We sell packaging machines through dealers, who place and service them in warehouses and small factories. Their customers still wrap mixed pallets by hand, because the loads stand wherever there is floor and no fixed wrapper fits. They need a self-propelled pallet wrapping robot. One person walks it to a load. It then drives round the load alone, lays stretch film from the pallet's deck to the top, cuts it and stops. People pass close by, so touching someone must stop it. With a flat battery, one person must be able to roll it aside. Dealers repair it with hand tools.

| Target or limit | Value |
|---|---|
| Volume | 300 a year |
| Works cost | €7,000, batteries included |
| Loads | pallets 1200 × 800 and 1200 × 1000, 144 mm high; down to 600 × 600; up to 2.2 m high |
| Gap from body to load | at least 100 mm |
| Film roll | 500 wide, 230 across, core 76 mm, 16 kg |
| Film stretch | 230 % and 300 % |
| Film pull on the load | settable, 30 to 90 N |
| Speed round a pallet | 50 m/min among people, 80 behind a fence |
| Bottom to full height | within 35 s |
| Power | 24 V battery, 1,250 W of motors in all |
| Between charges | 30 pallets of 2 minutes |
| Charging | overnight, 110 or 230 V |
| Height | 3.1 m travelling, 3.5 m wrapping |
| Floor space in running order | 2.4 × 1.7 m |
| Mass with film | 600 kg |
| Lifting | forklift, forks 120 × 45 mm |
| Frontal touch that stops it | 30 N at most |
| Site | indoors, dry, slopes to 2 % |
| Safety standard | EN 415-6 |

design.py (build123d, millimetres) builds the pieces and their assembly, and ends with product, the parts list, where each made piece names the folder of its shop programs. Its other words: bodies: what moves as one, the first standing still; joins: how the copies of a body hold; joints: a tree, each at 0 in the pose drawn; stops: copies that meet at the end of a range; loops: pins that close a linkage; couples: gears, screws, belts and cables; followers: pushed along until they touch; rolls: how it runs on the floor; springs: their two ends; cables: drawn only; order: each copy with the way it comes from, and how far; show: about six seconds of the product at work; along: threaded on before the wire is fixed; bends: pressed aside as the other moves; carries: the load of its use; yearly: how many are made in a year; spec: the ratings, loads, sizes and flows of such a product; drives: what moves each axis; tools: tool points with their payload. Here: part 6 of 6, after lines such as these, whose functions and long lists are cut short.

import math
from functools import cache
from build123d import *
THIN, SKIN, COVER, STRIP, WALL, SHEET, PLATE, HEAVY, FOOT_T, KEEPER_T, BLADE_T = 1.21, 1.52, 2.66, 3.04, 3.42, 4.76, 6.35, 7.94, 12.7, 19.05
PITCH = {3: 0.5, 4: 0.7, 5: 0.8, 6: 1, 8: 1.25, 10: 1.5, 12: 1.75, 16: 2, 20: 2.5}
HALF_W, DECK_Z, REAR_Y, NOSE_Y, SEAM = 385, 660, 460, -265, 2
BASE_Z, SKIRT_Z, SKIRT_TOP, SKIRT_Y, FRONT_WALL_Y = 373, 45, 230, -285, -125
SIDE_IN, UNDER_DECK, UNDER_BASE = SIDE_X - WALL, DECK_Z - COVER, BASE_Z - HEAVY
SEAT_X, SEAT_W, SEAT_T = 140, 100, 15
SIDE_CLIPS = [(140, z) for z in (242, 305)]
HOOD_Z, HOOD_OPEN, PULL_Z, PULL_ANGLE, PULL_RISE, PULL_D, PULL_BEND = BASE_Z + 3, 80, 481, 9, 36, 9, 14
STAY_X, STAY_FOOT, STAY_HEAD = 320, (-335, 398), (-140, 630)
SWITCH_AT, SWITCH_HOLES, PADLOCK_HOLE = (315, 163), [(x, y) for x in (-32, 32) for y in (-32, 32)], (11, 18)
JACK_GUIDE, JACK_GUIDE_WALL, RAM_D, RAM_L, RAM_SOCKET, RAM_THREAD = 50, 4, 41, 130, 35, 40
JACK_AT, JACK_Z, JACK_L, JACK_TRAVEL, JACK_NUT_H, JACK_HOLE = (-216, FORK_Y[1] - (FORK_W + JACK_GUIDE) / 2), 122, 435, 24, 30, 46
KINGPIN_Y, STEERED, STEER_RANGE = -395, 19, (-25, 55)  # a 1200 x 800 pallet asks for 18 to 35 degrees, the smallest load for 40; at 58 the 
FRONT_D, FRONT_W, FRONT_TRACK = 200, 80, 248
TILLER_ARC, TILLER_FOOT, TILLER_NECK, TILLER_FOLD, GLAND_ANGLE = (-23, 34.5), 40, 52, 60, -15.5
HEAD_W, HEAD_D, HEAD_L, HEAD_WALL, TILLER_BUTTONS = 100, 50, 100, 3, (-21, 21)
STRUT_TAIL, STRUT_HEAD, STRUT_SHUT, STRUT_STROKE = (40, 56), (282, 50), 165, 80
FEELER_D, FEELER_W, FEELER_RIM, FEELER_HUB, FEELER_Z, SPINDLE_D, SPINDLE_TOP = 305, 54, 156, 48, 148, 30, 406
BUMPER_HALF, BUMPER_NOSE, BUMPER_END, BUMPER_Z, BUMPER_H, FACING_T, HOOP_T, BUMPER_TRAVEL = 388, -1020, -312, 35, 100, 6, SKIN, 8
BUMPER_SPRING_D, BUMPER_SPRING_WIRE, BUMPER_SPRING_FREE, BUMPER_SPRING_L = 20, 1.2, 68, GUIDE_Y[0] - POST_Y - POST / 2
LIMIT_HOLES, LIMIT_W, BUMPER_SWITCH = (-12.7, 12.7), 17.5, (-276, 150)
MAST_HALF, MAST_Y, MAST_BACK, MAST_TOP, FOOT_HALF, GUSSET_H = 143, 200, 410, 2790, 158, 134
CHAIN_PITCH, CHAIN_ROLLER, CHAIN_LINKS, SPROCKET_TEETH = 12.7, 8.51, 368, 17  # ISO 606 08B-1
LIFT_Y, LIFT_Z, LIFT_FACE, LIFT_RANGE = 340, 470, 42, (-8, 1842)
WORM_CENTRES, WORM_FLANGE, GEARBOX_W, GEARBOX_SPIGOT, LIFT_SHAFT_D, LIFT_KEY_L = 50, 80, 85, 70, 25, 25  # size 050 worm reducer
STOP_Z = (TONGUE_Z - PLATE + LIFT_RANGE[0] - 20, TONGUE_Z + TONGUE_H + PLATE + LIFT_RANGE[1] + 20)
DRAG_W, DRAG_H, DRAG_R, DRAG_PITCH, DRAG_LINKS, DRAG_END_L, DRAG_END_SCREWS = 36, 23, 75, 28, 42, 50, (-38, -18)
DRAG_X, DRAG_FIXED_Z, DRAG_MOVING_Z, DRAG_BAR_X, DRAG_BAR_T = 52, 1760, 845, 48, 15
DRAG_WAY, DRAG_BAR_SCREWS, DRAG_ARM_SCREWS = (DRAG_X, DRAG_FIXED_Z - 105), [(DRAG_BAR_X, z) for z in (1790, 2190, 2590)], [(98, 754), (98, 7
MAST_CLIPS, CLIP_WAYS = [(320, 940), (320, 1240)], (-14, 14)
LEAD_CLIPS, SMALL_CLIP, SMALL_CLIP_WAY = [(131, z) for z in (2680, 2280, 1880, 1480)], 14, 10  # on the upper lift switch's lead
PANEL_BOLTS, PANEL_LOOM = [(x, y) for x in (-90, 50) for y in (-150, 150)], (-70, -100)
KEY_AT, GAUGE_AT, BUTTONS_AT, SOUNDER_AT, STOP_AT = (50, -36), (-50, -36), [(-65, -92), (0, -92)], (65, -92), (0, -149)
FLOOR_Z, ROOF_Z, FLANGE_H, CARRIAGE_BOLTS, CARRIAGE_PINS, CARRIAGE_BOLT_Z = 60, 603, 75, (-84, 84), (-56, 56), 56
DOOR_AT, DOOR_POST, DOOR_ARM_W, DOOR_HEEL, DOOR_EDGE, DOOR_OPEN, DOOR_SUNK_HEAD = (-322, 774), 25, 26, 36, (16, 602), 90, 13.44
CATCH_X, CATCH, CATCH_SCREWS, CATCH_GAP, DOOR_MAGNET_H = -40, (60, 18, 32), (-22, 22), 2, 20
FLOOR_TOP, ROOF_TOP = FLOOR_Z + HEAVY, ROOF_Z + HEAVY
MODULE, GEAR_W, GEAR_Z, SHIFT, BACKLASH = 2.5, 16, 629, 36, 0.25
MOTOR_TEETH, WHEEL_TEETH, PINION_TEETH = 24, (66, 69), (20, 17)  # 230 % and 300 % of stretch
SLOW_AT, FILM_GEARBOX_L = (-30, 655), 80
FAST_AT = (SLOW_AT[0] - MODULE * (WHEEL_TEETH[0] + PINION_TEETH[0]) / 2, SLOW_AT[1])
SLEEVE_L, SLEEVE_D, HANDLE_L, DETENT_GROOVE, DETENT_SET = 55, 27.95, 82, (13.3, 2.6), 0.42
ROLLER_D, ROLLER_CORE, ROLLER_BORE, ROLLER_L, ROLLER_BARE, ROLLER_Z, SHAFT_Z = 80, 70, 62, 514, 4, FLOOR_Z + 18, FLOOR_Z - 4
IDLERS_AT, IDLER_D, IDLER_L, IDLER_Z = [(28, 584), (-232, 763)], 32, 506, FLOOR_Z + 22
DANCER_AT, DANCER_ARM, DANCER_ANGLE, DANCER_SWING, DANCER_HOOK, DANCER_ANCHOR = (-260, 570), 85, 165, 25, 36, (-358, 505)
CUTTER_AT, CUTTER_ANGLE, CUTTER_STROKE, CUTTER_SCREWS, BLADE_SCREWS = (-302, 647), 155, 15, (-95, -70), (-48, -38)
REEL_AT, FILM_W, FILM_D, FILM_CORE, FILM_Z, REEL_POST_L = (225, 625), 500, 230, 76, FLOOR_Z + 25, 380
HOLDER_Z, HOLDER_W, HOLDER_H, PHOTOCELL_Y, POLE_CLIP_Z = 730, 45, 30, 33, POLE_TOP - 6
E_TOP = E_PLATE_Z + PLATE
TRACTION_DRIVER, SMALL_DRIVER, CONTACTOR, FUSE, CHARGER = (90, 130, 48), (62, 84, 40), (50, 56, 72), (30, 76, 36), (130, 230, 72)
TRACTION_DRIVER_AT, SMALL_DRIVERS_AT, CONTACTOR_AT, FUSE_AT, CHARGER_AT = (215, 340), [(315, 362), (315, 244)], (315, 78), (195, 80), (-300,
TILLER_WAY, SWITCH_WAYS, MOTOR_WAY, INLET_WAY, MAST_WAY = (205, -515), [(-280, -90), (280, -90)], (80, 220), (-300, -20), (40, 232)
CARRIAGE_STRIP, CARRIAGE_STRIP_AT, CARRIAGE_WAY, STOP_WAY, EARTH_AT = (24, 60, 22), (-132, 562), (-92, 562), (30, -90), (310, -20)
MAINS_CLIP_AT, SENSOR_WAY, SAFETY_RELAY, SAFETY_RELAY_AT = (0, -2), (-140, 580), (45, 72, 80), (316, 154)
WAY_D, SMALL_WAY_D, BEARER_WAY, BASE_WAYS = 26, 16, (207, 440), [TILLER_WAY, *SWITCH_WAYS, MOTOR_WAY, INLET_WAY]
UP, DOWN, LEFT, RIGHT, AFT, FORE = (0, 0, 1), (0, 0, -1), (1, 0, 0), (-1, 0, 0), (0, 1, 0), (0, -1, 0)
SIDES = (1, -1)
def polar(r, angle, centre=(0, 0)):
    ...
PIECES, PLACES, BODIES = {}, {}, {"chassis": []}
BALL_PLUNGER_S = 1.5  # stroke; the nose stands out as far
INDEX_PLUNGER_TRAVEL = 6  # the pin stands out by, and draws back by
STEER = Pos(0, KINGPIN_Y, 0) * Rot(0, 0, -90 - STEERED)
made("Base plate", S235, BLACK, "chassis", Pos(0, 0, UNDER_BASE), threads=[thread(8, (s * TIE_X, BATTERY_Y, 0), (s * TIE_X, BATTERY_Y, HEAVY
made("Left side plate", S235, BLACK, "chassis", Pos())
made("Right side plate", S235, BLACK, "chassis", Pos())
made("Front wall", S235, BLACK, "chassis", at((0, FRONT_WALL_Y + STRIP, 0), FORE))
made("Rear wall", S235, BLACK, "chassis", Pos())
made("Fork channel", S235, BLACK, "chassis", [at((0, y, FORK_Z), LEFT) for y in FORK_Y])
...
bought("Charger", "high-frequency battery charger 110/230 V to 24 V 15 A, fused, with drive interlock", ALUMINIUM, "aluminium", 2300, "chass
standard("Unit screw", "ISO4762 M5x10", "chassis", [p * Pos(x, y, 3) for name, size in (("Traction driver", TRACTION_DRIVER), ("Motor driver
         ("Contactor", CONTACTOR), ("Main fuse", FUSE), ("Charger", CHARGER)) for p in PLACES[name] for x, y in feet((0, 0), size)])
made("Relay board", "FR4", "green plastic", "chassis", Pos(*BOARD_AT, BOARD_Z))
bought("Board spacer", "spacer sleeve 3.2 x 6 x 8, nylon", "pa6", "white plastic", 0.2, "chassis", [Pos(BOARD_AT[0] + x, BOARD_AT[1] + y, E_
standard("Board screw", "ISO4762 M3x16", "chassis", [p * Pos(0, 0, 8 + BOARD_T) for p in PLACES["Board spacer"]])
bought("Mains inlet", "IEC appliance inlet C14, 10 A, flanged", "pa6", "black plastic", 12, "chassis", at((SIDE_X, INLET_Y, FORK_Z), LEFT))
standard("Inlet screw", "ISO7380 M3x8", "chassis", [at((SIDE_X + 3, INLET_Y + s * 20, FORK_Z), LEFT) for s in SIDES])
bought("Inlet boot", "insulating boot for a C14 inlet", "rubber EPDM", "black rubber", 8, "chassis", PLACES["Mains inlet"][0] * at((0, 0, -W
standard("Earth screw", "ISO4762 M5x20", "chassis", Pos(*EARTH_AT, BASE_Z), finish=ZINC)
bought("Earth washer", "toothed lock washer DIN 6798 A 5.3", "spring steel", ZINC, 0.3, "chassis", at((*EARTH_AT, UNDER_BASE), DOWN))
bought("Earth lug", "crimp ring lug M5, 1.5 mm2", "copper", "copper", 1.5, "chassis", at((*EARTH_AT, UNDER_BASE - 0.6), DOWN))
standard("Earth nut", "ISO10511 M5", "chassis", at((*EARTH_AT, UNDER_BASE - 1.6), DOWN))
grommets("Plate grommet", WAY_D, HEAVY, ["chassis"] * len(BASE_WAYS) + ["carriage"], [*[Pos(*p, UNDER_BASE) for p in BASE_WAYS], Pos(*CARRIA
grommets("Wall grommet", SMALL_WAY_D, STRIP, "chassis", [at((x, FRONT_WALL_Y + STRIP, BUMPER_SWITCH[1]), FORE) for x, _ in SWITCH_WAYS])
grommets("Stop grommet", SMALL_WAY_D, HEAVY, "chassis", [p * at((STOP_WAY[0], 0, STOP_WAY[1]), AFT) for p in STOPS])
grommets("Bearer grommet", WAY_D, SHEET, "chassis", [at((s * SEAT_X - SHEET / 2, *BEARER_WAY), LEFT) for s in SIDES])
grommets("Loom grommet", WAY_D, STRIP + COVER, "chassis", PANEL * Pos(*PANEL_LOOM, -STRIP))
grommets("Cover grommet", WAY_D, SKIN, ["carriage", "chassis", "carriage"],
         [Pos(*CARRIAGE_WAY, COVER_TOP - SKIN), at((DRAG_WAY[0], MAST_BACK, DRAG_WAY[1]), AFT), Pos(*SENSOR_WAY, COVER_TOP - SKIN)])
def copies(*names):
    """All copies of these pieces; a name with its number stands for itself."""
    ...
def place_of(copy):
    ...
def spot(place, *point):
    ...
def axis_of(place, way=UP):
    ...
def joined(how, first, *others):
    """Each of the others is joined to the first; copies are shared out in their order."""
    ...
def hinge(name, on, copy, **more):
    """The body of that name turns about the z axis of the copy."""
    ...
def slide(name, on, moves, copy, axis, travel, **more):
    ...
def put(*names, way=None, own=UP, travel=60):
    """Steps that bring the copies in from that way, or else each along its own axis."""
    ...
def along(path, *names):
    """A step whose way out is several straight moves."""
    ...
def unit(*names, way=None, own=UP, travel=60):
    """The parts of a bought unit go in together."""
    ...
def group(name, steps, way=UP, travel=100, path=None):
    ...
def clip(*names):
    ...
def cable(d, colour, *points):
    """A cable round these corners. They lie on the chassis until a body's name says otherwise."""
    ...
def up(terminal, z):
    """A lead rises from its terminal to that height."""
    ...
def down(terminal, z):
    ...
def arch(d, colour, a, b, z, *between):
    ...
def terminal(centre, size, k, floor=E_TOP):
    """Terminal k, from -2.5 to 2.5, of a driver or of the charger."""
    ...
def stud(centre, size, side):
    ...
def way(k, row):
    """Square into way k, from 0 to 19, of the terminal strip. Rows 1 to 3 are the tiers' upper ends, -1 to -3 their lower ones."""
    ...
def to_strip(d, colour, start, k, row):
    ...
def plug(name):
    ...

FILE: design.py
def running(way):
    """What turns, and how far, when the robot has run that way and laid as much film."""
    fed = way * PINION_TEETH[0] / WHEEL_TEETH[0]
    rims = {**dict.fromkeys(FRONT_BODIES, way / FRONT_D), "feeler wheel": -way / FEELER_D, "reel": fed / FILM_D, "entry idler": -fed / IDLER_D,
            "fast roller": -way / ROLLER_D, "exit idler": way / IDLER_D, "dancer roller": -way / IDLER_D}
    return {"roll": way, **{name: round(math.degrees(2 * turn)) for name, turn in rims.items()}}


AHEAD, ACROSS, ALONG_ARM = axis_of(STEER, LEFT), axis_of(STEER, AFT), axis_of(ARM, LEFT)
LIFT_PER_DEGREE, JACK_TURNS = CHAIN_PITCH * SPROCKET_TEETH / 360, 360 * JACK_TRAVEL / PITCH[20]

JOINS = [
    # MAG welds; each weldment is coated before anything is fitted to it
    *joined("weld", "Base plate", "Left side plate", "Right side plate", "Front wall", "Rear wall", "Fork channel", "Mast bearer", "Axle hanger",
            "Kingpin housing", "Jack nut", "Jack guide", "Stop post", "Stay lug"),
    *joined("weld", "Hinge bar-1", "Left mast seat", "Left side plate"), *joined("weld", "Hinge bar-2", "Right mast seat", "Right side plate"),
    *joined("weld", "Left side plate", "Front wall", "Rear wall", "Fork channel-2", *copies("Bumper guide")[:3]),
    *joined("weld", "Right side plate", "Front wall", "Rear wall", "Fork channel-2", *copies("Bumper guide")[3:]),
    *joined("weld", "Fork channel-2", "Axle hanger", "Hanger gusset", "Jack guide"), *joined("weld", "Stop block", "Front wall", "Fork channel-1"),
    *joined("weld", "Axle hanger", "Hanger gusset", "Axle nut"), *joined("weld", "Rear wall", "Mast bearer"),
    *joined("weld", "Mast bearer-1", "Left mast seat"), *joined("weld", "Mast bearer-2", "Right mast seat"),
    *joined("weld", "Steering plate", "Steering cheek", "Steering front", "Steering keel", "Buffer lug", "Kingpin", "Arm socket"),
    *joined("weld", "Steering cheek", "Steering front", "Tiller ear", "Front axle"), *joined("weld", "Steering front", "Steering keel"),
    *joined("weld", "Tiller tube", "Tiller boss", "Tiller foot", "Tiller head floor", "Tiller grip"), *joined("weld", "Tiller foot", "Tiller lever"),
    *joined("weld", "Tiller head", "Tiller head floor", "Tiller grip"),
    *joined("weld", "Arm root", "Arm tongue", "Arm crank"), *joined("weld", "Arm end", "Arm crank", "Spindle block"),
    *joined("weld", "Mast", "Mast foot", "Mast gusset", "Mast back"), *joined("weld", "Mast foot", "Mast gusset", "Mast back"),
    *joined("weld", "Mast back-1", "Left rail"), *joined("weld", "Mast back-2", "Right rail"),
    *joined("weld", "Slide", "Lift tongue", "Tongue rib"), *joined("weld", "Lift tongue", "Tongue rib"), *joined("weld", "Carriage floor", "Blade guard", "Dancer anchor"),
    # TIG welds
    *joined("weld", "Hood top", "Hood wall"), *joined("weld", "Hood rib", "Hood top", "Hood wall", "Hood lug"), *joined("weld", "Control box fascia", "Control box cheek"),
    *joined("weld", "Selector shroud", "Shroud foot", "Shroud lid"), *joined("weld", "Dancer shaft", "Dancer arm"), *joined("weld", "Lock pin", "Lock pin collar"),
    *joined("weld", "Roller door", "Door post", "Lower door arm", "Upper door arm"), *joined("weld", "Door post", "Lower door arm", "Upper door arm"),
    # press fits
    *joined("press", "Kingpin housing", "Taper cup", "Kingpin seal"), *joined("press", "Kingpin", "Taper cone"),
    *joined("press", "Front wheel centre", "Front bearing outer"), *joined("press", "Feeler rim", "Feeler bearing outer"),
    *joined("press", "Guide wheel", "Guide bearing outer"), *joined("press", "Idler tube", "Idler bearing outer"),
    *[[spindle, ring, "press"] for k, ring in enumerate(copies("Idler bearing inner")) for spindle in [copies("Door spindle", "Idler spindle", "Dancer spindle")[k // 2]]],
    *joined("press", "Bearing cup-1", "Roller bearing outer-1"), *joined("press", "Bearing cup-2", "Roller bearing outer-3"),
    *joined("press", "Carriage upright", "Frame dowel"), *joined("press", "Slide", "Carriage pin"),
    *joined("press", "Slow shaft", "Roller bearing inner-1", "Roller bearing inner-2"), *joined("press", "Fast shaft", "Roller bearing inner-3", "Roller bearing inner-4"),
    *joined("press", "Slow shaft", "Roller disc-1", "Roller disc-2"), *joined("press", "Fast shaft", "Roller disc-3", "Roller disc-4"), *joined("press", "Roller tube", "Roller disc"),
    *joined("press", "Tiller boss", "Tiller bush"), *joined("press", "Bumper guide", "Bumper bush"), *joined("press", "Bumper post", "Bumper pin"),
    *joined("press", "Carriage floor", "Dancer bush-1"), *joined("press", "Carriage roof", "Dancer bush-2"),
    *joined("press", "Stop post", "Stop sleeve"), *joined("press", "Disconnect body", "Disconnect knob"), *joined("press", "Battery", "Terminal boot"),
    *joined("press", "Mains inlet", "Inlet boot"),
    # self-clinching nuts and studs
    *joined("press", "Mast", "Control box nut"), *joined("press", "Mast back", "Slot cover nut"), *joined("press", "Control box back", "Fascia nut", *copies("DIN rail stud")[:2]),
    *joined("press", "Gear cover", "Shroud nut"), *joined("press", "Rear wall", *copies("DIN rail stud")[2:]),
    *[[sheet, nut, "press"] for sheet, nut in zip(["Rear wall-1"] * 4 + ["Mast back-1"] * 2 + ["Mast back-2"] * 2, copies("Stop bracket nut"))],
    # retaining compound
    *joined("glue", "Sliding pinion", "Lower pinion", "Selector handle"),
    # others
    *joined("glue", "Bumper hoop", "Bumper facing"), *joined("overmould", "Roller cover", "Roller tube"), *joined("glue", "Mast", "Nameplate"), *joined("glue", "Touch panel", "Touch screen"),
    *joined("glue", "Control box back", "Fascia washer"), *joined("clamp", "Hood wall", "Hood trim"), *joined("snap", "DIN rail-1", "PLC"), *joined("snap", "DIN rail-2", "Terminal strip"),
    *joined("rests", "Lock pin collar", "Steering plate"),
    *joined("rests", "Reel washer", "Carriage floor"), *joined("rests", "Film roll", "Lower cone"),
]

JOINTS = [
    *[hinge(name, "chassis", copy, axis=LEFT) for name, copy in zip(REAR_BODIES, copies("Half shaft"))],
    hinge("steering", "chassis", "Kingpin-1", axis=DOWN, range=[a - STEERED for a in STEER_RANGE], holds_by="load"),
    *[hinge(name, "steering", copy, axis=ACROSS) for name, copy in zip(FRONT_BODIES, copies("Front tyre"))],
    hinge("tiller", "steering", "Tiller boss-1", range=[0, TILLER_FOLD], holds_by="hand"),
    hinge("tiller strut tube", "steering", "Tiller strut tube-1", range=[-5, 10]),  # a free eye: the range only spans what the tiller asks of it
    slide("tiller strut rod", "tiller strut tube", "tiller strut rod", "Tiller strut rod-1", axis_of(STRUT, LEFT), [STRUT_SHUT - STRUT_L, STRUT_SHUT + STRUT_STROKE - STRUT_L]),
    slide("feeler height", "steering", "feeler spindle", "Spindle block-1", UP, [0, FEELER_LIFT], holds_by=["Spindle clamp bolt-1", "Feeler spindle-1"]),
    hinge("feeler wheel", "feeler spindle", "Feeler rim-1"),
    slide("bumper", "chassis", "bumper", "Bumper bush-1", AFT, [0, BUMPER_TRAVEL]),
    hinge("hood", "chassis", "Deck leaf-1", axis=RIGHT, range=[0, HOOD_OPEN], after={"tiller": TILLER_FOLD}, holds_by="hand"),
    hinge("hood stay tube", "hood", "Hood stay tube-1", range=[-5, 95]),  # a free eye: the range only spans what the hood asks of it
    slide("hood stay rod", "hood stay tube", "hood stay rod", "Hood stay rod-1", STAY_WAY, [STAY_SHUT - STAY_L, STAY_OPEN - STAY_L]),
    hinge("jack", "chassis", "Jack screw-1", type="screw", axis=DOWN, pitch=PITCH[20], range=[0, JACK_TURNS], holds_by=["Jack drag screw-1", "Jack screw-1"]),
    hinge("emergency wheel", "jack", "Castor wheel-1"),
    slide("lift", "chassis", "carriage", "Guide stud-1", UP, LIFT_RANGE),
    hinge("lift sprocket", "chassis", "Drive sprocket-1"), hinge("head sprocket", "chassis", "Head sprocket-1"),
    *[hinge(name, "carriage", copy) for name, copy in zip(GUIDE_BODIES, copies("Guide wheel"))],
    hinge("film motor", "carriage", "Motor pinion-1"), hinge("slow roller", "carriage", "Slow shaft-1"), hinge("fast roller", "carriage", "Fast shaft-1"),
    slide("selector", "fast roller", "selector", "Sliding pinion-1", UP, [0, SHIFT], holds_by=["Detent ball-1", "Fast shaft-1"]),
    slide("detent ball", "selector", "detent ball", "Detent ball-1", AFT, [-DETENT_SET, BALL_PLUNGER_S - DETENT_SET]),
    slide("photocell", "carriage", "photocell", "Photocell holder-1", UP, [0, POLE_CLIP_Z - HOLDER_Z - HOLDER_H], after={"thumb screw": 360}, holds_by=["Thumb screw-1", "Photocell pole-1"]),
    hinge("thumb screw", "photocell", "Thumb screw-1", type="screw", pitch=PITCH[6], range=[0, 360]),  # one turn frees the holder; it can be screwed right out
    hinge("dancer", "carriage", "Dancer shaft-1", axis=DOWN, range=[0, DANCER_SWING]),
    slide("door latch", "carriage", "door latch", "Latch pin-1", UP, [0, INDEX_PLUNGER_TRAVEL]),
    hinge("roller door", "carriage", "Door post-1", range=[0, DOOR_OPEN], after={"door latch": INDEX_PLUNGER_TRAVEL}, holds_by=["Latch pin-1", "Upper door arm-1"]),
    *[hinge(name, on, copy) for name, on, copy in zip(IDLER_BODIES, IDLER_CARRIERS, copies("Idler tube"))],
    hinge("reel", "carriage", "Lower cone-1"),  # the roll's weight on the washer brakes it
    slide("cutter", "carriage", "cutter", "Cutter plunger-1", axis_of(CUTTER, LEFT), [0, CUTTER_STROKE]),
]


def wheel_steps(centre, wheel, k):
    first, second = [unit(f"{wheel} bearing inner-{n}", f"{wheel} bearing outer-{n}") for n in (2 * k - 1, 2 * k)]
    return [*unit(f"{centre}-{k}", f"{wheel} tyre-{k}"), *second, *put(f"{wheel} spacer-{k}", travel=80), *first]


def roller_steps(k, shaft):
    return [*put(shaft), *put(f"Roller disc-{2 * k}", travel=260), *group(f"covered tube {k}", put(f"Roller tube-{k}", f"Roller cover-{k}", travel=560), DOWN, 560),
            *put(f"Roller disc-{2 * k - 1}", way=DOWN)]


def idler_steps(k, spindle):
    return [*put(f"Idler tube-{k}"), *put(spindle, travel=540), *[s for n in (2 * k - 1, 2 * k) for s in unit(f"Idler bearing inner-{n}", f"Idler bearing outer-{n}")]]


def cup_steps(k):
    """A lower bearing is pressed into its cup, an upper one onto its shaft."""
    rings, n = (f"Roller bearing inner-{k}", f"Roller bearing outer-{k}"), (k + 1) // 2
    if k % 2:
        steps = group(f"bearing cup {n}", [*put(f"Bearing cup-{n}"), *unit(*rings, own=DOWN)], DOWN, 220)
    else:
        steps = [*unit(*rings, travel=220), *put(f"Floating cup-{n}", travel=220)]
    return [*steps, *put(*copies("Cup screw")[3 * k - 3:3 * k])]


CHASSIS_STEPS = [
    *put("Base plate"), *put("Kingpin housing", "Jack nut", "Stop post", "Fork channel", "Jack guide", "Front wall", way=DOWN),
    *[step for k in (1, 2) for step in group(f"axle hanger {k}", put(f"Axle hanger-{k}", f"Hanger gusset-{k}", *copies("Axle nut")[2 * k - 2:2 * k], way=UP, travel=220), DOWN)],
    *put("Stay lug", "Mast bearer", "Left mast seat", "Right mast seat", way=UP),
    *group("rear wall", [*put("Rear wall", *copies("Stop bracket nut")[:4]), *put(*copies("DIN rail stud")[2:], own=DOWN)], AFT),
    *put("Left side plate", way=LEFT), *put("Right side plate", way=RIGHT), *put("Bumper guide", own=RIGHT), *put("Stop block", way=DOWN), *put("Hinge bar")]

STEERING_STEPS = [
    *put("Steering plate"), *put("Kingpin", "Buffer lug", way=UP), *put("Steering keel", "Steering front", "Steering cheek", way=DOWN, travel=250), *put("Tiller ear", way=AHEAD, travel=100),
    *put("Front axle", travel=240), *put("Arm socket", way=ALONG_ARM, travel=100), *unit("Tiller strut tube", "Tiller strut rod", way=DOWN), *put("Strut pin-1", travel=35),
    *put(*copies("Loop clip")[:2], *copies("Loop clip screw")[:2]),
    *group("left front wheel", wheel_steps("Front wheel centre", "Front", 1), axis_of(FRONT_WHEELS[0])),
    *group("right front wheel", wheel_steps("Front wheel centre", "Front", 2), axis_of(FRONT_WHEELS[1])),
    *clip("Front circlip"), *put("Tiller buffer"), *put("Kingpin seal", "Taper cone-1", way=UP, travel=160),
    *put("Spring anchor"), *put("Steering spring", way=UP, travel=100), *put("Spring post", "Spring post nut", travel=70),
    *group("lock pin", [*put("Lock pin"), *put("Lock pin collar", travel=90)], travel=130)]

TILLER_STEPS = [
    *put("Tiller tube"), *put("Tiller boss", travel=70), *put("Tiller foot", "Tiller lever", way=DOWN), *put("Tiller head floor", "Tiller head"), *put("Tiller grip", own=LEFT),
    *put("Tiller bush", "Cable gland"),
    *group("drive buttons", put("Button plate", "Drive button", "Drive button nut"), axis_of(TILLER_HEAD)), *put("Button plate screw"),
    *put("Button guard", own=AFT, travel=130), *put("Guard screw", "Guard knob", travel=20)]

ARM_STEPS = [
    *put("Arm tongue"), *put("Arm root", "Arm crank", "Arm end", "Spindle block", way=ALONG_ARM, travel=80),
    *group("feeler", [*wheel_steps("Feeler rim", "Feeler", 1), *put("Feeler spindle", travel=80), *put("Feeler washer", "Feeler nut")], DOWN, 120),
    *put("Spindle collar", travel=80), *put("Collar screw", "Spindle clamp bolt")]

LIFT_DRIVE_STEPS = [
    *put("Lift bracket"), *unit("Lift gearbox", "Lift motor", "Lift brake", "Lift encoder", "Lift shaft"), *put("Gearbox screw", "Lift key"), *put("Drive sprocket", own=DOWN),
    *put("Sprocket screw")]

MAST_STEPS = [
    *put("Mast", "Control box nut"), *put("Mast foot", way=DOWN), *put("Mast gusset", way=UP),
    *[s for k in (0, 1) for s in group(f"mast back {k + 1}", put(f"Mast back-{k + 1}", *copies("Slot cover nut")[4 * k:4 * k + 4], *copies("Stop bracket nut")[4 + 2 * k:6 + 2 * k]), AFT)],
    *put("Left rail", "Right rail", way=AFT), *put("Nameplate", "Mast clip", "Cable clip screw", "Lead clip", "Lead clip screw")]

SLIDE_STEPS = [
    *put("Slide"), *put("Lift tongue", "Tongue rib", way=FORE),
    *[s for k in range(1, 5) for s in group(f"guide wheel {k}", [
        *put(f"Guide wheel-{k}"), *unit(f"Guide bearing inner-{k}", f"Guide bearing outer-{k}"), *put(f"Guide stud-{k}"), *put(f"Guide circlip-{k}", own=DOWN)],
        path=[axis_of(GUIDES[k - 1], (0, 0, -22)), (0, -90, 0)])],
    *put("Guide nut"), *[s for k, p in enumerate(GLIDES, 1) for s in along([axis_of(p, (0, 0, -24)), (0, -90, 0)], f"Glide stud-{k}", f"Glide pad-{k}")], *put("Glide nut", "Carriage pin")]

CARRIAGE_STEPS = [
    *put("Carriage floor"), *put("Blade guard", "Dancer anchor", way=UP), *cup_steps(1), *cup_steps(3), *put("Dancer bush-1", *copies("Swing stop")[:3]),
    *unit("Cutter solenoid", "Cutter plunger"), *put("Cutter blade", way=UP, travel=90), *put("Solenoid screw", "Blade screw", travel=20),
    *group("slow roller", roller_steps(1, "Slow shaft")), *group("fast roller", roller_steps(2, "Fast shaft")),
    *group("exit idler", idler_steps(2, "Idler spindle")), *put("Idler screw-1"),
    *group("dancer", [*put("Dancer shaft"), *put("Dancer arm-1", way=DOWN), *put("Dancer arm-2"), *group("dancer roller", idler_steps(3, "Dancer spindle"), RIGHT), *put("Dancer screw")]),
    *put("Hook washer", "Dancer spring", way=UP), *put("Dancer post"),
    *[s for k in (1, 2) for s in group(f"upright {k}", put(f"Carriage upright-{k}", f"Frame dowel-{2 * k - 1}", f"Frame dowel-{2 * k}"))], *put(*copies("Frame screw")[:4]),
    *put("Nip guard", way=UP, travel=560), *put("Nip guard screw", travel=20),
    *group("carriage roof", [*put("Carriage roof", "Dancer bush-2", "Swing stop-4"), *unit("Film gearbox", "Film motor", "Film motor shaft", way=DOWN),
                             *put("Film motor screw", "Photocell pole", "Pole bolt", "Dancer sensor", "Dancer sensor nut"),
                             *put("Plate grommet-6", "Carriage strip", "Strip screw"), *put("Door switch", "Door switch screw", way=DOWN)], travel=220),
    *put(*copies("Frame screw")[4:], "Idler screw-2"), *cup_steps(2), *cup_steps(4),
    *put("Wheel spacer", travel=100), *put("Slow key", "Fast key", "Motor key", travel=20), *put("Motor pinion", travel=100),
    *group("wheel hub", [*put("Wheel hub"), *put("Lower wheel", *copies("Hub screw")[:4], way=DOWN)]),
    *group("selector", [*put("Sliding pinion"), *put("Lower pinion", way=DOWN), *put("Selector handle")], travel=190),
    *unit("Detent body", "Detent ball", way=AFT, travel=25), *along([(0, 0, 30), (100, 0, 0)], "Upper wheel"), *put(*copies("Hub screw")[4:]),
    *clip("Motor circlip", "Slow circlip", "Fast circlip"), *put("Cover pillar"),
    *put("Reel post", "Reel bolt"), *put("Reel washer", "Lower cone", "Upper cone", travel=400), *clip("Reel circlip")]

ORDER = [
    *CHASSIS_STEPS, *put(*copies("Plate grommet")[:-1], "Wall grommet-1", "Wall grommet-2", "Bearer grommet", "Earth screw", "Earth washer", "Earth lug", "Earth nut", "Cable clip", "Mains clip screw", "Side clip screw"),
    *put("Loop clip-3", "Loop clip screw-3"),
    {"put": copies("Transaxle case", "Traction motor", "Traction brake", "Traction encoder", "Half shaft"), "from": DOWN, "travel": 260}, *put("Axle bolt", travel=40),
    *put("Wheel key", travel=20), *unit("Rear wheel centre", "Rear tyre", travel=100), *put("Wheel washer", "Wheel nut"),
    *put("Taper cup", "Grease nipple", "Arm buffer"), *put("Stop sleeve", way=DOWN), *group("steering", STEERING_STEPS, DOWN, 460), *put("Taper cone-2", "Kingpin cap", "Kingpin nut", "Anchor nut"),
    *put("Angle magnet", "Angle bracket", "Angle bracket screw", "Angle sensor", "Angle sensor nut"),
    *put(*[f"Bumper bush-{k}" for k in (1, 3, 4, 6)]), *[step for s, k in zip(SIDES, (2, 5)) for step in along([(0, -40, 0), (-s * 80, 0, 0), (0, 0, -220)], f"Bumper bush-{k}")],
    *unit("Bumper switch", "Bumper switch lever"), *put("Bumper switch screw"),
    *put("Bumper rod", way=FORE, travel=220), *[step for s, k in zip(SIDES, (1, 2)) for step in along([(0, 13, 0), (-s * 80, 0, 0), (0, 0, -220)], f"Bumper washer-{k}")],
    *put("Bumper circlip", way=DOWN, travel=30), *put("Bumper spring", travel=80),
    *[step for k in (1, 2) for step in group(f"bumper post {k}", put(f"Bumper post-{k}", f"Bumper pin-{k}"), FORE)], *put("Rod washer", "Rod clamp bolt"),
    *group("bumper", [*put("Bumper hoop"), *put("Bumper facing", travel=110)], DOWN, 150), *put("Bumper sleeve", "Bumper bolt"),
    *group("lift drive", LIFT_DRIVE_STEPS, path=[(0, 0, 5), (0, -420, 0), (0, 0, 300)]), *put("Lift bracket bolt"),
    *group("jack", [*put("Jack screw"), *put("Jack lock nut-3", "Jack ram", way=DOWN), *unit("Castor fork", "Castor wheel", way=DOWN)], DOWN, JACK_L + RAM_L),
    *put("Jack stop nut-1", "Jack stop nut-2", travel=260), *put("Jack lock nut-1", "Jack lock nut-2", "Jack drag screw"),
    *put("Plate spacer"),
    *group("electrical plate", put("Electrical plate", "Traction driver", "Motor driver", "Lift driver", "Contactor", "Main fuse", *copies("Unit screw")[:-2],
                                   "Charger fuse", "Control fuse", "Stud nut", "Safety relay", "Safety relay screw", "Board spacer", "Relay board", "Board screw"),
           path=[(0, 0, 45), (0, -460, 0)]),
    *put("Plate screw", "DIN rail-2", *copies("DIN rail nut")[2:], "Terminal strip"), *put("Charger", travel=300), *put(*copies("Unit screw")[-2:], "Mains inlet", "Inlet screw", "Inlet boot"),
    *group("mast", MAST_STEPS, AFT, 480),
    *put("Mast bolt"), *put("Rail screw", travel=14),
    *put("Stop bracket-1", way=AFT), *put(*copies("Stop bracket screw")[:4], "Lift buffer-1", "Stop grommet-1"), *unit("Lift switch-1", "Lift switch lever-1"), *put("Lift switch screw-1", "Lift switch screw-2"),
    *group("slide", SLIDE_STEPS, travel=MAST_TOP),
    *group("mast head", [*put("Mast cap", "Tension bolt", "Tension nut"), *put("Tensioner fork", way=DOWN), *unit("Head sprocket", "Head sprocket race", way=DOWN, travel=80),
                         *put("Head bolt", "Head nut", travel=130)], travel=150), *put("Cap screw"),
    {"put": ["Lift chain-1"], "in_place": "threaded"}, *along([(16, 0, 0), (0, 0, 130), (0, 150, 0)], "Chain keeper"), *along([(26, 0, 0), (0, 0, 130), (-20, 0, 0), (0, 150, 0)], "Keeper screw"),
    *along([(0, 0, 3.5), (0, -420, 0)], "Chain guard"), *along([(0, 0, 30), (0, -300, 0)], "Chain guard screw"),
    *put("Slot cover", way=UP, travel=2200), *group("cable slot cover", [*put("Cable slot cover"), *put("Drag bar", way=AFT), *put("Drag bar screw")], travel=2200),
    *put("Slot cover screw", "Access plug", "Cover grommet-2", travel=80),
    *put("Stop bracket-2", way=AFT), *put(*copies("Stop bracket screw")[4:], "Lift buffer-2", "Stop grommet-2"), *unit("Lift switch-2", "Lift switch lever-2"), *put("Lift switch screw-3", "Lift switch screw-4"),
    *group("film carriage", CARRIAGE_STEPS, AFT, 60), *put("Carriage bolt", travel=18),
    *group("roller door", [*put("Roller door"), *put("Door post", way=FORE), *put("Lower door arm", way=DOWN), *put("Upper door arm"), *put("Door magnet", way=FORE),
                           *put("Door magnet screw", "Door knob", "Door knob screw"), *group("entry idler", idler_steps(1, "Door spindle"), FORE), *put("Door spindle screw")], AFT, 240),
    *put("Door washer", way=RIGHT), *put("Door pin", travel=24), *put("Latch nut"), *unit("Latch body", "Latch pin"),
    *along([(0, 0, -12), (0, 400, 0)], "Safety edge"), *put("Safety edge screw", travel=20),
    *group("gear cover", put("Gear cover", "Shroud nut"), travel=200), *put("Cover screw", "Cover grommet-1", "Cover grommet-3"),
    *group("selector shroud", put("Shroud foot", "Selector shroud", "Shroud lid"), travel=120), *put("Shroud screw"),
    *put("Drag arm", "Drag arm screw", way=AFT), *put("Energy chain end", own=AFT, travel=40), *put("Energy chain screw", travel=30),
    *put("Pole collar", travel=600), *put("Pole collar screw", travel=20),
    *group("photocell", [*put("Photocell holder", "Thumb screw"), *put("Photocell", "Photocell nut", way=RIGHT)], travel=600), *clip("Pole circlip"),
    *group("control box back", [*put("Control box back", "Fascia nut", "Fascia washer"), *put(*copies("DIN rail stud")[:2], own=DOWN)], LEFT),
    *put("Control box bolt", "Loom grommet", "DIN rail-1", *copies("DIN rail nut")[:2], "PLC"),
    *group("control box", [*put("Control box fascia"), *put("Control box cheek-1", way=AFT), *put("Control box cheek-2", way=FORE), *unit("Touch panel", "Touch screen"),
                           *put("Touch panel nut", "Key switch", "Battery gauge", "Panel button", "Sounder"), *unit("Stop body", "Stop mushroom"), *put("Panel nut")], LEFT, 160),
    *put("Fascia screw"),
    *put("Battery tray", "Tray screw", "Battery", travel=300), *put("Tie rod"), *put("Tie lock nut", travel=240), *put("Battery clamp", "Tie nut", "Battery lug", "Terminal bolt", "Terminal boot"),
    *unit("Hood stay tube", "Hood stay rod", way=UP), *put("Stay pin-1", travel=35),
    *group("left deck", [*put("Left deck"), *unit("Disconnect body", "Disconnect knob", travel=80), *put("Disconnect screw", "Disconnect nut")]), *put("Right deck", "Deck screw", "Jack plug"),
    *group("hood", [*put("Hood top"), *put("Hood wall", "Hood rib", "Hood lug", "Hood trim", way=DOWN), *put("Pull rosette"), *put("Hood pull", way=FORE), *put("Pull screw"),
                    *unit("Hood leaf", "Deck leaf"), *put("Hood leaf screw", "Hood leaf nut")], travel=320),
    *put("Deck leaf screw"), *put("Stay pin-2", travel=35),
    *group("tiller", TILLER_STEPS, path=[axis_of(STEER, (150, 0, 0)), (0, 0, 300)]), *put("Tiller pin", travel=110), *put("Tiller nut", "Strut pin-2"),
    *group("feeler arm", ARM_STEPS, ALONG_ARM, 140), *put("Arm bolt", "Arm nut", travel=80),
    *put("Film roll", travel=400),
]  # cables are laid as their units go in, and the main fuse goes in last; the order has no steps for them

BATTERY_ENDS = [spot(p, 0, 31, 5) for p in PLACES["Battery lug"]]  # left battery minus and plus, right battery minus and plus
SWITCH_STUDS = [(SWITCH_AT[0], SWITCH_AT[1] + s * 15, DECK_Z - 56) for s in (-1, 1)]
TRACTION, LIFTER, STRETCHER = (TRACTION_DRIVER_AT, TRACTION_DRIVER), (SMALL_DRIVERS_AT[1], SMALL_DRIVER), (SMALL_DRIVERS_AT[0], SMALL_DRIVER)
LOOM = spot(PANEL, *PANEL_LOOM)
LIFT_BRUSHES = [spot(PLACES["Lift motor"][0], s * 46, 0, 146) for s in SIDES]


def charger(k):
    return terminal(CHARGER_AT, CHARGER, k, BASE_Z)


def carriage_way(k, side):
    """Way k, from 0 to 9, of the carriage's strip."""
    return CARRIAGE_STRIP_AT[0] + 6 * side, CARRIAGE_STRIP_AT[1] + 6 * k - 27, ROOF_TOP + CARRIAGE_STRIP[2]


def through_side_clips(s):
    """Up the left side plate, one of two leads side by side."""
    return [(SIDE_IN - 10 + 2.2 * s, y + 18, z + dz) for (y, z), dz in zip(SIDE_CLIPS, (-42, 34))]


def through_clip(copy, *reach):
    """Places on the line of a small clip's bore."""
    return [spot(place_of(copy), SMALL_CLIP_WAY, y, SMALL_CLIP / 2) for y in reach]


def tiller_cable():
    """Down the tube, in a slack loop for folding, between two clamps along the steering box, and from a slack loop for steering up to the clamp on the base plate."""
    mouth = SMALL_CLIP / 2
    folding = cable(6, "black", "tiller", spot(TILLER_HEAD, 0, 0, 10), *[spot(STEER * on_tiller(a), 0, -y) for a, y in ((33, 4), (21, 15), (9, 15), (-3, 15))],
                    *[spot(STEER * GLAND, 0, 0, z) for z in (-45, 55)], "steering", spot(STEER, 320, 85, 160), spot(STEER, 258, 72, 160), *through_clip("Loop clip-1", 38, mouth))
    fixed = cable(6, "black", "steering", *through_clip("Loop clip-1", -mouth), *through_clip("Loop clip-2", 28, mouth))
    steering = cable(6, "black", "steering", *through_clip("Loop clip-2", -mouth, -44), "chassis", (160, -530, 235), *by_hole(TILLER_WAY, 0, 0, 270, 430),
                     *through_clip("Loop clip-3", 35, -35), (268, -20, 385), (268, 90, 584), *way(16, 1))
    return {**folding, "through": folding["through"] + fixed["through"] + steering["through"]}


def relay(k, side):
    """Terminal k, from -2 to 2, of the safety relay."""
    return SAFETY_RELAY_AT[0] + 13 * k, SAFETY_RELAY_AT[1] + side * (SAFETY_RELAY[0] / 2 - 7), E_TOP + SAFETY_RELAY[2]


def fused(name):
    return tuple(spot(PLACES[name][0], 0, 33, 20))


def through_bearers(dy, dz):
    return [(x, BEARER_WAY[0] + dy, BEARER_WAY[1] + dz) for x in (-SEAT_X - 32, SEAT_X + 32)]


def bow(x):
    """The way through the energy chain, from its fixed end over the bow to the carriage."""
    top = (DRAG_FIXED_Z + DRAG_MOVING_Z + DRAG_LINKS * DRAG_PITCH - math.pi * DRAG_R) / 2
    return [["chassis", [DRAG_X + x, DRAG_BACK + DRAG_H / 2, DRAG_FIXED_Z], UP], ["chassis", [DRAG_X + x, DRAG_BACK + DRAG_H / 2, top], UP],
            ["carriage", [DRAG_X + x, DRAG_FRONT - DRAG_H / 2, DRAG_MOVING_Z], DOWN]]


def carriage_cable(colour, s, start, end):
    """Up the mast in its clips, out through the slot cover's grommet, through the energy chain and into the gear cover."""
    x, clip_y = DRAG_X + 5.5 * s, MAST_CLIPS[0][0] + s * CLIP_WAYS[1]
    fixed = cable(10, colour, *start, (100, 310 + 8 * s, 570), *by_hole(MAST_WAY, 11 * s, 4, 575, 730), *[(MAST_HALF - STRIP - 10, clip_y, z) for z in (860, 1320)],
                  (DRAG_X, clip_y, DRAG_WAY[1] - 120), *[(DRAG_X, y, DRAG_WAY[1] - 5.2 * s) for y in (clip_y, DRAG_BACK + DRAG_H / 2 + 5)],
                  (x, DRAG_BACK + DRAG_H / 2, DRAG_FIXED_Z - DRAG_END_L))
    moving = cable(10, colour, "carriage", *[(x, DRAG_FRONT - DRAG_H / 2, z) for z in (DRAG_MOVING_Z - DRAG_END_L, COVER_TOP + 42 - 5.5 * s)],
                   *by_hole(CARRIAGE_WAY, 5.2 * s, 0, COVER_TOP + 42 - 5.5 * s, COVER_TOP - 25), *down(end, ROOF_TOP + 44))
    return {**fixed, "through": fixed["through"] + bow(5.5 * s) + moving["through"]}


def to_plc(x, row=-1):
    return [spot(PANEL, x, PLC_Y + 36 * row, z) for z in (105 if row < 0 else 84, COVER + 56)]


def into_box(dy, dz):
    """From the mast's front corner through the loom grommet."""
    return [(x, LOOM[1] + dy, LOOM[2] + dz) for x in (78, 200)]


def up_mast(dx, dy, z):
    """From the electrical plate through the bearer's window and the mast foot."""
    return [(170, 262 + 2.5 * dy, z), (105, 262 + 2.5 * dy, z), *[(MAST_WAY[0] + dx, MAST_WAY[1] + dy, h) for h in (z, 740)], (78, LOOM[1] + dy, 900)]


def by_hole(centre, dx, dy, *heights):
    return [(centre[0] + dx, centre[1] + dy, z) for z in heights]

POWER_CABLES = [
    cable(8, "black", BATTERY_ENDS[0], (95, 0, BATTERY_TOP + 5), (-95, 0, BATTERY_TOP + 5), BATTERY_ENDS[3]),
    cable(8, "red", BATTERY_ENDS[1], *down(stud(FUSE_AT, FUSE, -1), BATTERY_TOP + 5)),
    cable(8, "red", *up(stud(FUSE_AT, FUSE, 1), 520), *down(SWITCH_STUDS[1], 560)),
    cable(8, "red", *up(SWITCH_STUDS[0], 565), *down(stud(CONTACTOR_AT, CONTACTOR, -1), 540)),
    arch(8, "red", stud(CONTACTOR_AT, CONTACTOR, 1), terminal(*TRACTION, 1.5), 510),
    cable(8, "black", BATTERY_ENDS[2], (-195, 66, 570), (208, 66, 570), *down(terminal(*TRACTION, -0.5), 520)),
    *[arch(5, colour, terminal(*TRACTION, k), terminal(*driver, n), z) for driver in (LIFTER, STRETCHER) for colour, k, n, z in (("red", 2.2, -2.5, 455), ("black", 0.3, -1.5, 465))],
    *[cable(7, colour, *up(terminal(*TRACTION, -2 + s / 2), 449 + 5 * s), (120, 256, 449 + 5 * s), *by_hole(MOTOR_WAY, -4 * s, 2, 449 + 5 * s, 315 - 5 * s),
            *down(spot(PLACES["Traction motor"][0], -78, 0, 60 - 8 * s), 297 - 5 * s)) for s, colour in ((1, "red"), (-1, "black"))],
    arch(4, "grey", terminal(*TRACTION, 0.8), relay(-1, 1), 500), arch(4, "grey", terminal(*LIFTER, 1.5), relay(2, 1), 500),
    cable(4, "grey", *up(relay(-2, 1), 492), (165, 246, 464), (120, 246, 464), *by_hole(MOTOR_WAY, 0, -6, 464, 339), *through_side_clips(-1)[::-1],
          *[spot(PLACES["Traction brake"][0], x, 0, 25) for x in (-85, -52)]),
    to_strip(7, "black", terminal(*STRETCHER, 0), 8, -1),
    cable(5, "red", *up(terminal(*LIFTER, -0.5), 500), (170, 122, 580), (120, 122, 580), *down(LIFT_BRUSHES[0], 598)),
    cable(5, "black", *up(terminal(*LIFTER, 0.5), 490), (230, 140, 470), (160, 130, 440), *down(LIFT_BRUSHES[1], 440)),
    cable(4, "grey", *up(relay(2, -1), 530), (185, 80, 530), (160, 76, LIFT_Z + WORM_CENTRES), spot(PLACES["Lift brake"][0], 0, -39, 24)),
    *[cable(5, colour, *up(charger(k), 470), (-195, 140, 455), *through_bearers(dy, 3), *down(end, 492)) for colour, k, dy, end in (
        ("red", 2.5, -3, fused("Charger fuse")), ("black", 1.5, 3, terminal(*TRACTION, -0.5)))],
    cable(9, "black", *[spot(PLACES["Mains inlet"][0], 0, -4, z) for z in (-22, -130)], *[spot(PLACES["Cable clip"][0], 18, y, 10) for y in (-70, 70)],
          *by_hole(INLET_WAY, 80, 0, 322), *by_hole(INLET_WAY, 0, 0, 322, 445), *down(charger(-2), 445)),
    cable(3, "green", *[spot(PLACES["Mains inlet"][0], 0, 4, z) for z in (-22, -52)], (330, EARTH_AT[1] + 40, UNDER_BASE - 12), *[spot(PLACES["Earth lug"][0], x, 0, 2.3) for x in (40, 19)]),
]

CONTROL_CABLES = [
    to_strip(3, "red", fused("Control fuse"), 19, -3),
    to_strip(3, "black", terminal(*TRACTION, -0.5), 0, -1),
    *[to_strip(4, "grey", plug(name), k, row) for name, k, row in (("J1", 1, -3), ("J2", 2, -2), ("J8", 4, -2), ("J10", 6, -2), ("J6", 9, -3), ("J11", 11, -3))],
    *[to_strip(4, "grey", end, k, -2) for k, end in ((13, terminal(*TRACTION, 2.7)), (15, terminal(*LIFTER, 2.5)), (17, terminal(*STRETCHER, 2.5)))],
    arch(6, "grey", plug("J9"), relay(0, 1), 515),
    cable(4, "grey", *up(plug("J7"), 430), (268, 120, 430), (315, 120, 430), (315, CONTACTOR_AT[1] + CONTACTOR[1] / 2, 430)),
    cable(4, "grey", *up(charger(0.5), 464), (-195, 140, 450), *through_bearers(0, -3), *down(plug("J5"), 437)),
    cable(4, "grey", *up(spot(PLACES["Angle sensor"][0], 0, 0, 42), 550), (0, -300, 385), (0, -60, 385), (0, -50, 425), (0, 72, 458), (165, 72, 458), (250, 110, 572), *way(12, 2)),
    cable(4, "grey", *[spot(PLACES["Traction encoder"][0], x, 0, 5) for x in (-22, -60)], *through_side_clips(1), *by_hole(MOTOR_WAY, 0, 8, 339, 468), (120, 262, 468), (165, 262, 468),
          (205, 300, 572), *way(3, 2)),
    *[cable(5, "black", spot(place, 0, -6, LIMIT_W / 2), (x * 1.32, -225, BUMPER_SWITCH[1]), (x, -170, BUMPER_SWITCH[1]), (x, y, BUMPER_SWITCH[1]), (x, y, 410), (x, -12, 410),
            (n, -12, 410), (n, 130, 425), *down(plug(name), 425))
      for place, (x, y), name, n in zip(PLACES["Bumper switch"], SWITCH_WAYS[::-1], ("J4", "J3"), (222, 170))],
    cable(4, "grey", *[spot(PLACES["Lift encoder"][0], 0, y, 5) for y in (-22, -90)], (260, 100, 560), *way(14, 3)),
    # the tiller's two buttons and their cable
    *[cable(3, "black", "tiller", *[spot(TILLER_HEAD, 0, y * k, z) for k, z in ((1, HEAD_L - 34), (1, 50), (0.08, 25), (0.08, 10))]) for y in TILLER_BUTTONS],
    tiller_cable(),
    # panel loom and the two travel switches
    cable(11, "grey", *way(10, 3)[::-1], (250, 252, 572), *up_mast(0, -4, 572), into_box(-3, 0)[0], spot(PANEL, PANEL_LOOM[0] - 3, PANEL_LOOM[1], 105), *to_plc(-35)),
    cable(4, "black", *up(spot(PLACES["Lift switch"][0], 0, -6, LIMIT_W / 2), 630), *[spot(STOPS[0], STOP_WAY[0], y, z) for y, z in ((27, -60), (27, STOP_WAY[1]), (-110, STOP_WAY[1]))],
          *up_mast(0, 8, 590)[2:], *into_box(6, -3), *to_plc(10)),
    cable(4, "black", *up(spot(PLACES["Lift switch"][1], 0, -6, LIMIT_W / 2), STOP_Z[1] + 40), *[spot(STOPS[1], STOP_WAY[0], y, z) for y, z in ((27, -60), (27, STOP_WAY[1]), (-16, STOP_WAY[1]))],
          *through_clip("Lead clip-1", -45), *through_clip("Lead clip-4", 40), (120, 300, 1440), (78, LOOM[1] + 6, 1440), *into_box(6, 3), *to_plc(-10)),
    *[cable(4, "grey", spot(FASCIA, x, y, -deep), spot(FASCIA, x, y, -deep - 20), *[spot(PANEL, n, PLC_Y - 36 - dy, COVER + 50) for dy in (35, 5)])
      for (x, y), deep, n in ((KEY_AT, 34, 36), (GAUGE_AT, 34, -24), (BUTTONS_AT[0], 34, -48), (BUTTONS_AT[1], 34, 0), (SOUNDER_AT, 34, 50), (STOP_AT, 46, 22))],
    cable(5, "grey", spot(FASCIA, 0, PLC_Y + 36, -32), to_plc(0, 1)[1]),
]

CARRIAGE_CABLES = [
    carriage_cable("black", 1, [way(8, 1)[1], (way(8, 1)[1][0], 318, 584), (170, 318, 570)], carriage_way(2, 1)),
    carriage_cable("grey", -1, [way(5, 2)[1], (way(5, 2)[1][0], 302, 572), (170, 302, 570)], carriage_way(6, 1)),
    {"d": DRAG_H, "finish": "black plastic", "through": bow(0)},
    *[cable(5, colour, "carriage", *up(carriage_way(k, 1), ROOF_TOP + 46), *by_hole(CARRIAGE_WAY, 4, y, ROOF_TOP + 46, end[2] - 35), *down(end, end[2] - 35))
      for colour, k, y in (("red", 2, -5), ("black", 3, 1)) for end in [spot(PLACES["Film motor"][0], 2 * y, -20, 160)]],
    cable(4, "grey", "carriage", *up(carriage_way(7, 1), ROOF_TOP + 42), *by_hole(CARRIAGE_WAY, -4, 4, ROOF_TOP + 42, ROOF_Z - 33), (-125, 500, 500), (-125, 500, FLOOR_TOP + 22), spot(CUTTER, -150, 0, 0), spot(CUTTER, -107, 0, 0)),
    cable(4, "grey", "carriage", *up(spot(PLACES["Dancer sensor"][0], 0, 0, 42), COVER_TOP + 28), *by_hole(SENSOR_WAY, 0, 4, COVER_TOP + 28, COVER_TOP - 22), *down(carriage_way(9, -1), ROOF_TOP + 50)),
    cable(4, "black", "carriage", *up((-115, 478, FLOOR_Z), ROOF_Z - 78), *by_hole(CARRIAGE_WAY, -4, -2, ROOF_Z - 48, ROOF_TOP + 40), *down(carriage_way(4, 1), ROOF_TOP + 40)),
    cable(4, "black", "carriage", (CATCH_X - CATCH[0] / 2, CATCH_Y, ROOF_Z - 4), *[((SLOW_AT[0] + FAST_AT[0]) / 2, y, ROOF_Z - 4) for y in (CATCH_Y, 618)], (CARRIAGE_WAY[0], 596, ROOF_Z - 36),
          *by_hole(CARRIAGE_WAY, 1, 6, ROOF_Z - 36, ROOF_TOP + 44), *down(carriage_way(8, 1), ROOF_TOP + 44)),
    cable(3, "black", "photocell", *[spot(PLACES["Photocell"][0], 0, 0, z) for z in (54, 72)],
          *[spot(PLACES["Photocell"][0], *polar(19, 90 * k - 135, polar(19, 45)), 72 + 1.2 * k) for k in range(1, 33)],
          "carriage", *by_hole(SENSOR_WAY, 0, -4, COVER_TOP + 20, COVER_TOP - 22), *down(carriage_way(8, -1), ROOF_TOP + 50)),
]

product = {
    "name": "Self-propelled pallet wrapping robot",
    "yearly": 300,
    "pieces": PIECES,
    "bodies": BODIES,
    "joins": JOINS,
    "joints": JOINTS,
    "stops": [{"joint": joint, "at": value, "between": pair} for joint, value, *pair in [
        *[("steering", a - STEERED, "Steering plate-1", "Stop sleeve-1") for a in STEER_RANGE],
        ("tiller", 0, "Tiller tube-1", "Tiller buffer-1"), ("tiller", TILLER_FOLD, "Tiller lever-1", "Steering keel-1"),
        ("feeler height", 0, "Spindle collar-1", "Spindle block-1"), ("feeler height", FEELER_LIFT, "Feeler spindle-1", "Spindle block-1"),
        ("bumper", 0, "Bumper washer-1", "Bumper guide-2"), ("bumper", BUMPER_TRAVEL, "Bumper rod-1", "Front wall-1"),
        ("hood", 0, "Hood trim-1", "Base plate-1"), ("hood", HOOD_OPEN, "Hood stay rod-1", "Hood stay tube-1"),
        ("jack", JACK_TURNS, "Jack stop nut-1", "Jack nut-1"),
        ("lift", LIFT_RANGE[0], "Tongue rib-1", "Lift buffer-1"), ("lift", LIFT_RANGE[1], "Tongue rib-2", "Lift buffer-2"),
        ("selector", 0, "Sliding pinion-1", "Fast shaft-1"), ("selector", SHIFT, "Selector handle-1", "Fast circlip-1"),
        ("photocell", 0, "Photocell holder-1", "Pole collar-1"), ("photocell", POLE_CLIP_Z - HOLDER_Z - HOLDER_H, "Photocell holder-1", "Pole circlip-1"),
        ("dancer", 0, "Dancer arm-1", "Swing stop-1"), ("dancer", DANCER_SWING, "Dancer arm-1", "Swing stop-2"),
        ("roller door", 0, "Upper door arm-1", "Carriage upright-1"), ("roller door", DOOR_OPEN, "Lower door arm-1", "Swing stop-3"),
        *[("cutter", value, "Cutter plunger-1", "Cutter solenoid-1") for value in (0, CUTTER_STROKE)]]],
    "loops": [{"between": ["tiller strut rod", "tiller"], "at": spot(STEER, STRUT_HEAD[0], 0, STRUT_HEAD[1]), "axis": ACROSS},
              {"between": ["hood stay rod", "chassis"], "at": [STAY_X, *STAY_FOOT], "axis": LEFT}],
    "couples": [{"follows": "head sprocket", "drive": "lift sprocket", "between": ["Head sprocket-1", "Drive sprocket-1"], "belt": "Lift chain-1"},
                {"follows": "lift sprocket", "drive": "lift", "ratio": 1 / LIFT_PER_DEGREE, "between": ["Drive sprocket-1", "Lift tongue-1"], "belt": "Lift chain-1"},
                {"follows": "slow roller", "drive": "fast roller", "ratio": -PINION_TEETH[0] / WHEEL_TEETH[0], "between": ["Lower wheel-1", "Lower pinion-1"]},
                {"follows": "film motor", "drive": "slow roller", "ratio": -WHEEL_TEETH[0] / MOTOR_TEETH, "between": ["Motor pinion-1", "Lower wheel-1"]}],
    "followers": [{"joint": "detent ball", "between": ["Detent ball-1", "Fast shaft-1"], "toward": -1}],
    "rolls": {"along": FORE, "wheels": [*zip(REAR_BODIES, copies("Rear tyre"))]},
    "bends": [("Arm buffer-1", "Arm socket-1"), *zip(copies("Bumper switch lever"), copies("Bumper post")), *zip(copies("Lift switch lever"), copies("Tongue rib"))],
    "springs": [{"copy": "Steering spring-1", "from": ["chassis", SPRING_ENDS[0]], "to": ["steering", SPRING_ENDS[1]]},
                {"copy": "Dancer spring-1", "from": ["carriage", DANCER_SPRING_ENDS[0]], "to": ["dancer", DANCER_SPRING_ENDS[1]]},
                *[{"copy": c, "from": ["chassis", spot(place_of(c))], "to": ["bumper", spot(place_of(c), 0, 0, BUMPER_SPRING_L)]} for c in copies("Bumper spring")]],
    # The film motor drives the slow roller; its rating is given at the fast roller, which sets the film's speed:
    # 225 N at 0.94 m/s for 230 %, 183 N at 1.16 m/s for 300 %. A lap takes about half as much film as the robot runs; on long loads the dancer slows the robot.
    "drives": [{"joint": "left rear wheel", "by": ["Transaxle case-1", "Half shaft-1"], "rated": 25, "peak": 57, "speed": 720, "brake": True, "with": "right rear wheel"},
               {"joint": "right rear wheel", "by": ["Transaxle case-1", "Half shaft-2"], "rated": 25, "peak": 57, "speed": 720, "brake": True, "with": "left rear wheel"},
               {"joint": "lift", "by": ["Lift gearbox-1", "Lift shaft-1"], "rated": 950, "peak": 1600, "speed": 67, "brake": True},
               {"joint": "fast roller", "by": ["Film gearbox-1", "Film motor shaft-1"], "rated": 9, "peak": 20, "speed": 1350},
               {"joint": "cutter", "by": ["Cutter solenoid-1", "Cutter plunger-1"], "rated": 25, "peak": 25, "speed": 300}],
    "carries": [{"on": ["Lower cone-1"], "newtons": 160}],
    "tools": [{"on": "Reel post-1", "at": [*REEL_AT, FILM_Z + FILM_W / 2], "payload_kg": 16}],
    # Rails: two 12 V 120 Ah batteries in series give 24 V; 16 mm2 leads, 100 A fuse, disconnect and contactor feed the drivers (65 A rated, 140 A for a second).
    #   Control: 24 V 3 A from a 5 A fuse on the contactor's live stud, by the terminal strip and the key switch, to PLC, touch panel, sensors, relay board and safety relay.
    #   Mains: 110/230 V 4 A from the booted inlet (earthed to its stud) by a sheathed three-core cable to the charger, which gives 24 V 15 A by a 25 A fuse on the main fuse's stud.
    # Traction motor (39 A, 90 A peak): traction driver, two 10 mm2 leads down through the base plate. Lift motor (7 A, 11.5 A at most): lift driver, two 4 mm2 leads.
    # Each brake: its driver's brake output, through a contact of the safety relay, and a two-core lead. The contact breaks the coil's own circuit, across a varistor, so the brake grips 0.05 s after a trip.
    # Film motor (13 A, 30 A peak): motor driver, by the black 2 x 4 mm2 cable in the energy chain.
    # Cutter solenoid (PLC output), dancer sensor (analogue input), door switch and safety edge: the grey 14 x 0.34 mm2 cable in the energy chain.
    #   The cutter's output group is fed from ENABLE, at the key switch's fourth pole, so it is dead whenever the stop circuit is open.
    # Angle sensor (analogue input), traction and lift encoders (counting inputs), tiller buttons: by the terminal strip and the panel loom, which also brings the set points.
    # Lift switches: own leads; one pole tells the PLC, the other opens the lift driver's limit input for that direction.
    # Stop circuit: the relay board puts stop button (J2), bumper switches (J3, J4), safety edge (J6) and door switch (J11) in series in both channels of the safety relay (J9),
    #   and the charger's interlock (J5) in one. The safety relay drops the contactor (J7), the drivers' enable (J10), the cutter's supply (J8) and both brakes. Reset (J10) acts on release,
    #   and only through the contactor's mirror contact. Held at "release", the key switch (J8) bridges bumper and safety edge, and its fourth pole first breaks AHEAD (J10).
    #   AHEAD goes to a PLC input, the traction driver's forward input, the lift driver's downward limit input and the film driver's enable: without it the robot only creeps back, or lifts.
    # Speed limit: the traction driver gives 60 m/min at most. A link on J12, fitted only where the robot works behind a fence, frees its 90 m/min and tells the PLC (FAST, J10),
    #   which then holds only the side acceleration, to 1.4 m/s2: half of what would tip the robot with the carriage raised.
    # Plugs on the relay board (JST): supply J1 VH 2, charger J5 XH 2, link J12 XH 3 (pin 1 to 3), contactor J7 PH 4, PLC and drivers J10 PH 6, key switch J8 XH 6, safety relay J9 XH 9.
    #   Only the stop switches (J2, J3, J4, J6, J11: XH 4, one pin-out) are alike.
    "cables": POWER_CABLES + CONTROL_CABLES + CARRIAGE_CABLES,
    "order": ORDER,
    "show": [{"move": {"steering": -STEERED}, "seconds": 0.8},
             {"move": {"lift": 1800, **running(1200), "dancer": 15}, "seconds": 2.6, "steady": True},
             {"move": {"lift": 0, **running(2200)}, "seconds": 2.2, "steady": True},
             {"move": {"cutter": CUTTER_STROKE, "dancer": 0, "steering": 20}, "seconds": 0.8}],
    "spec": {"size": [None, None, MAST_TOP], "grams": 446000, "volts": 24, "watts": 1250},
}
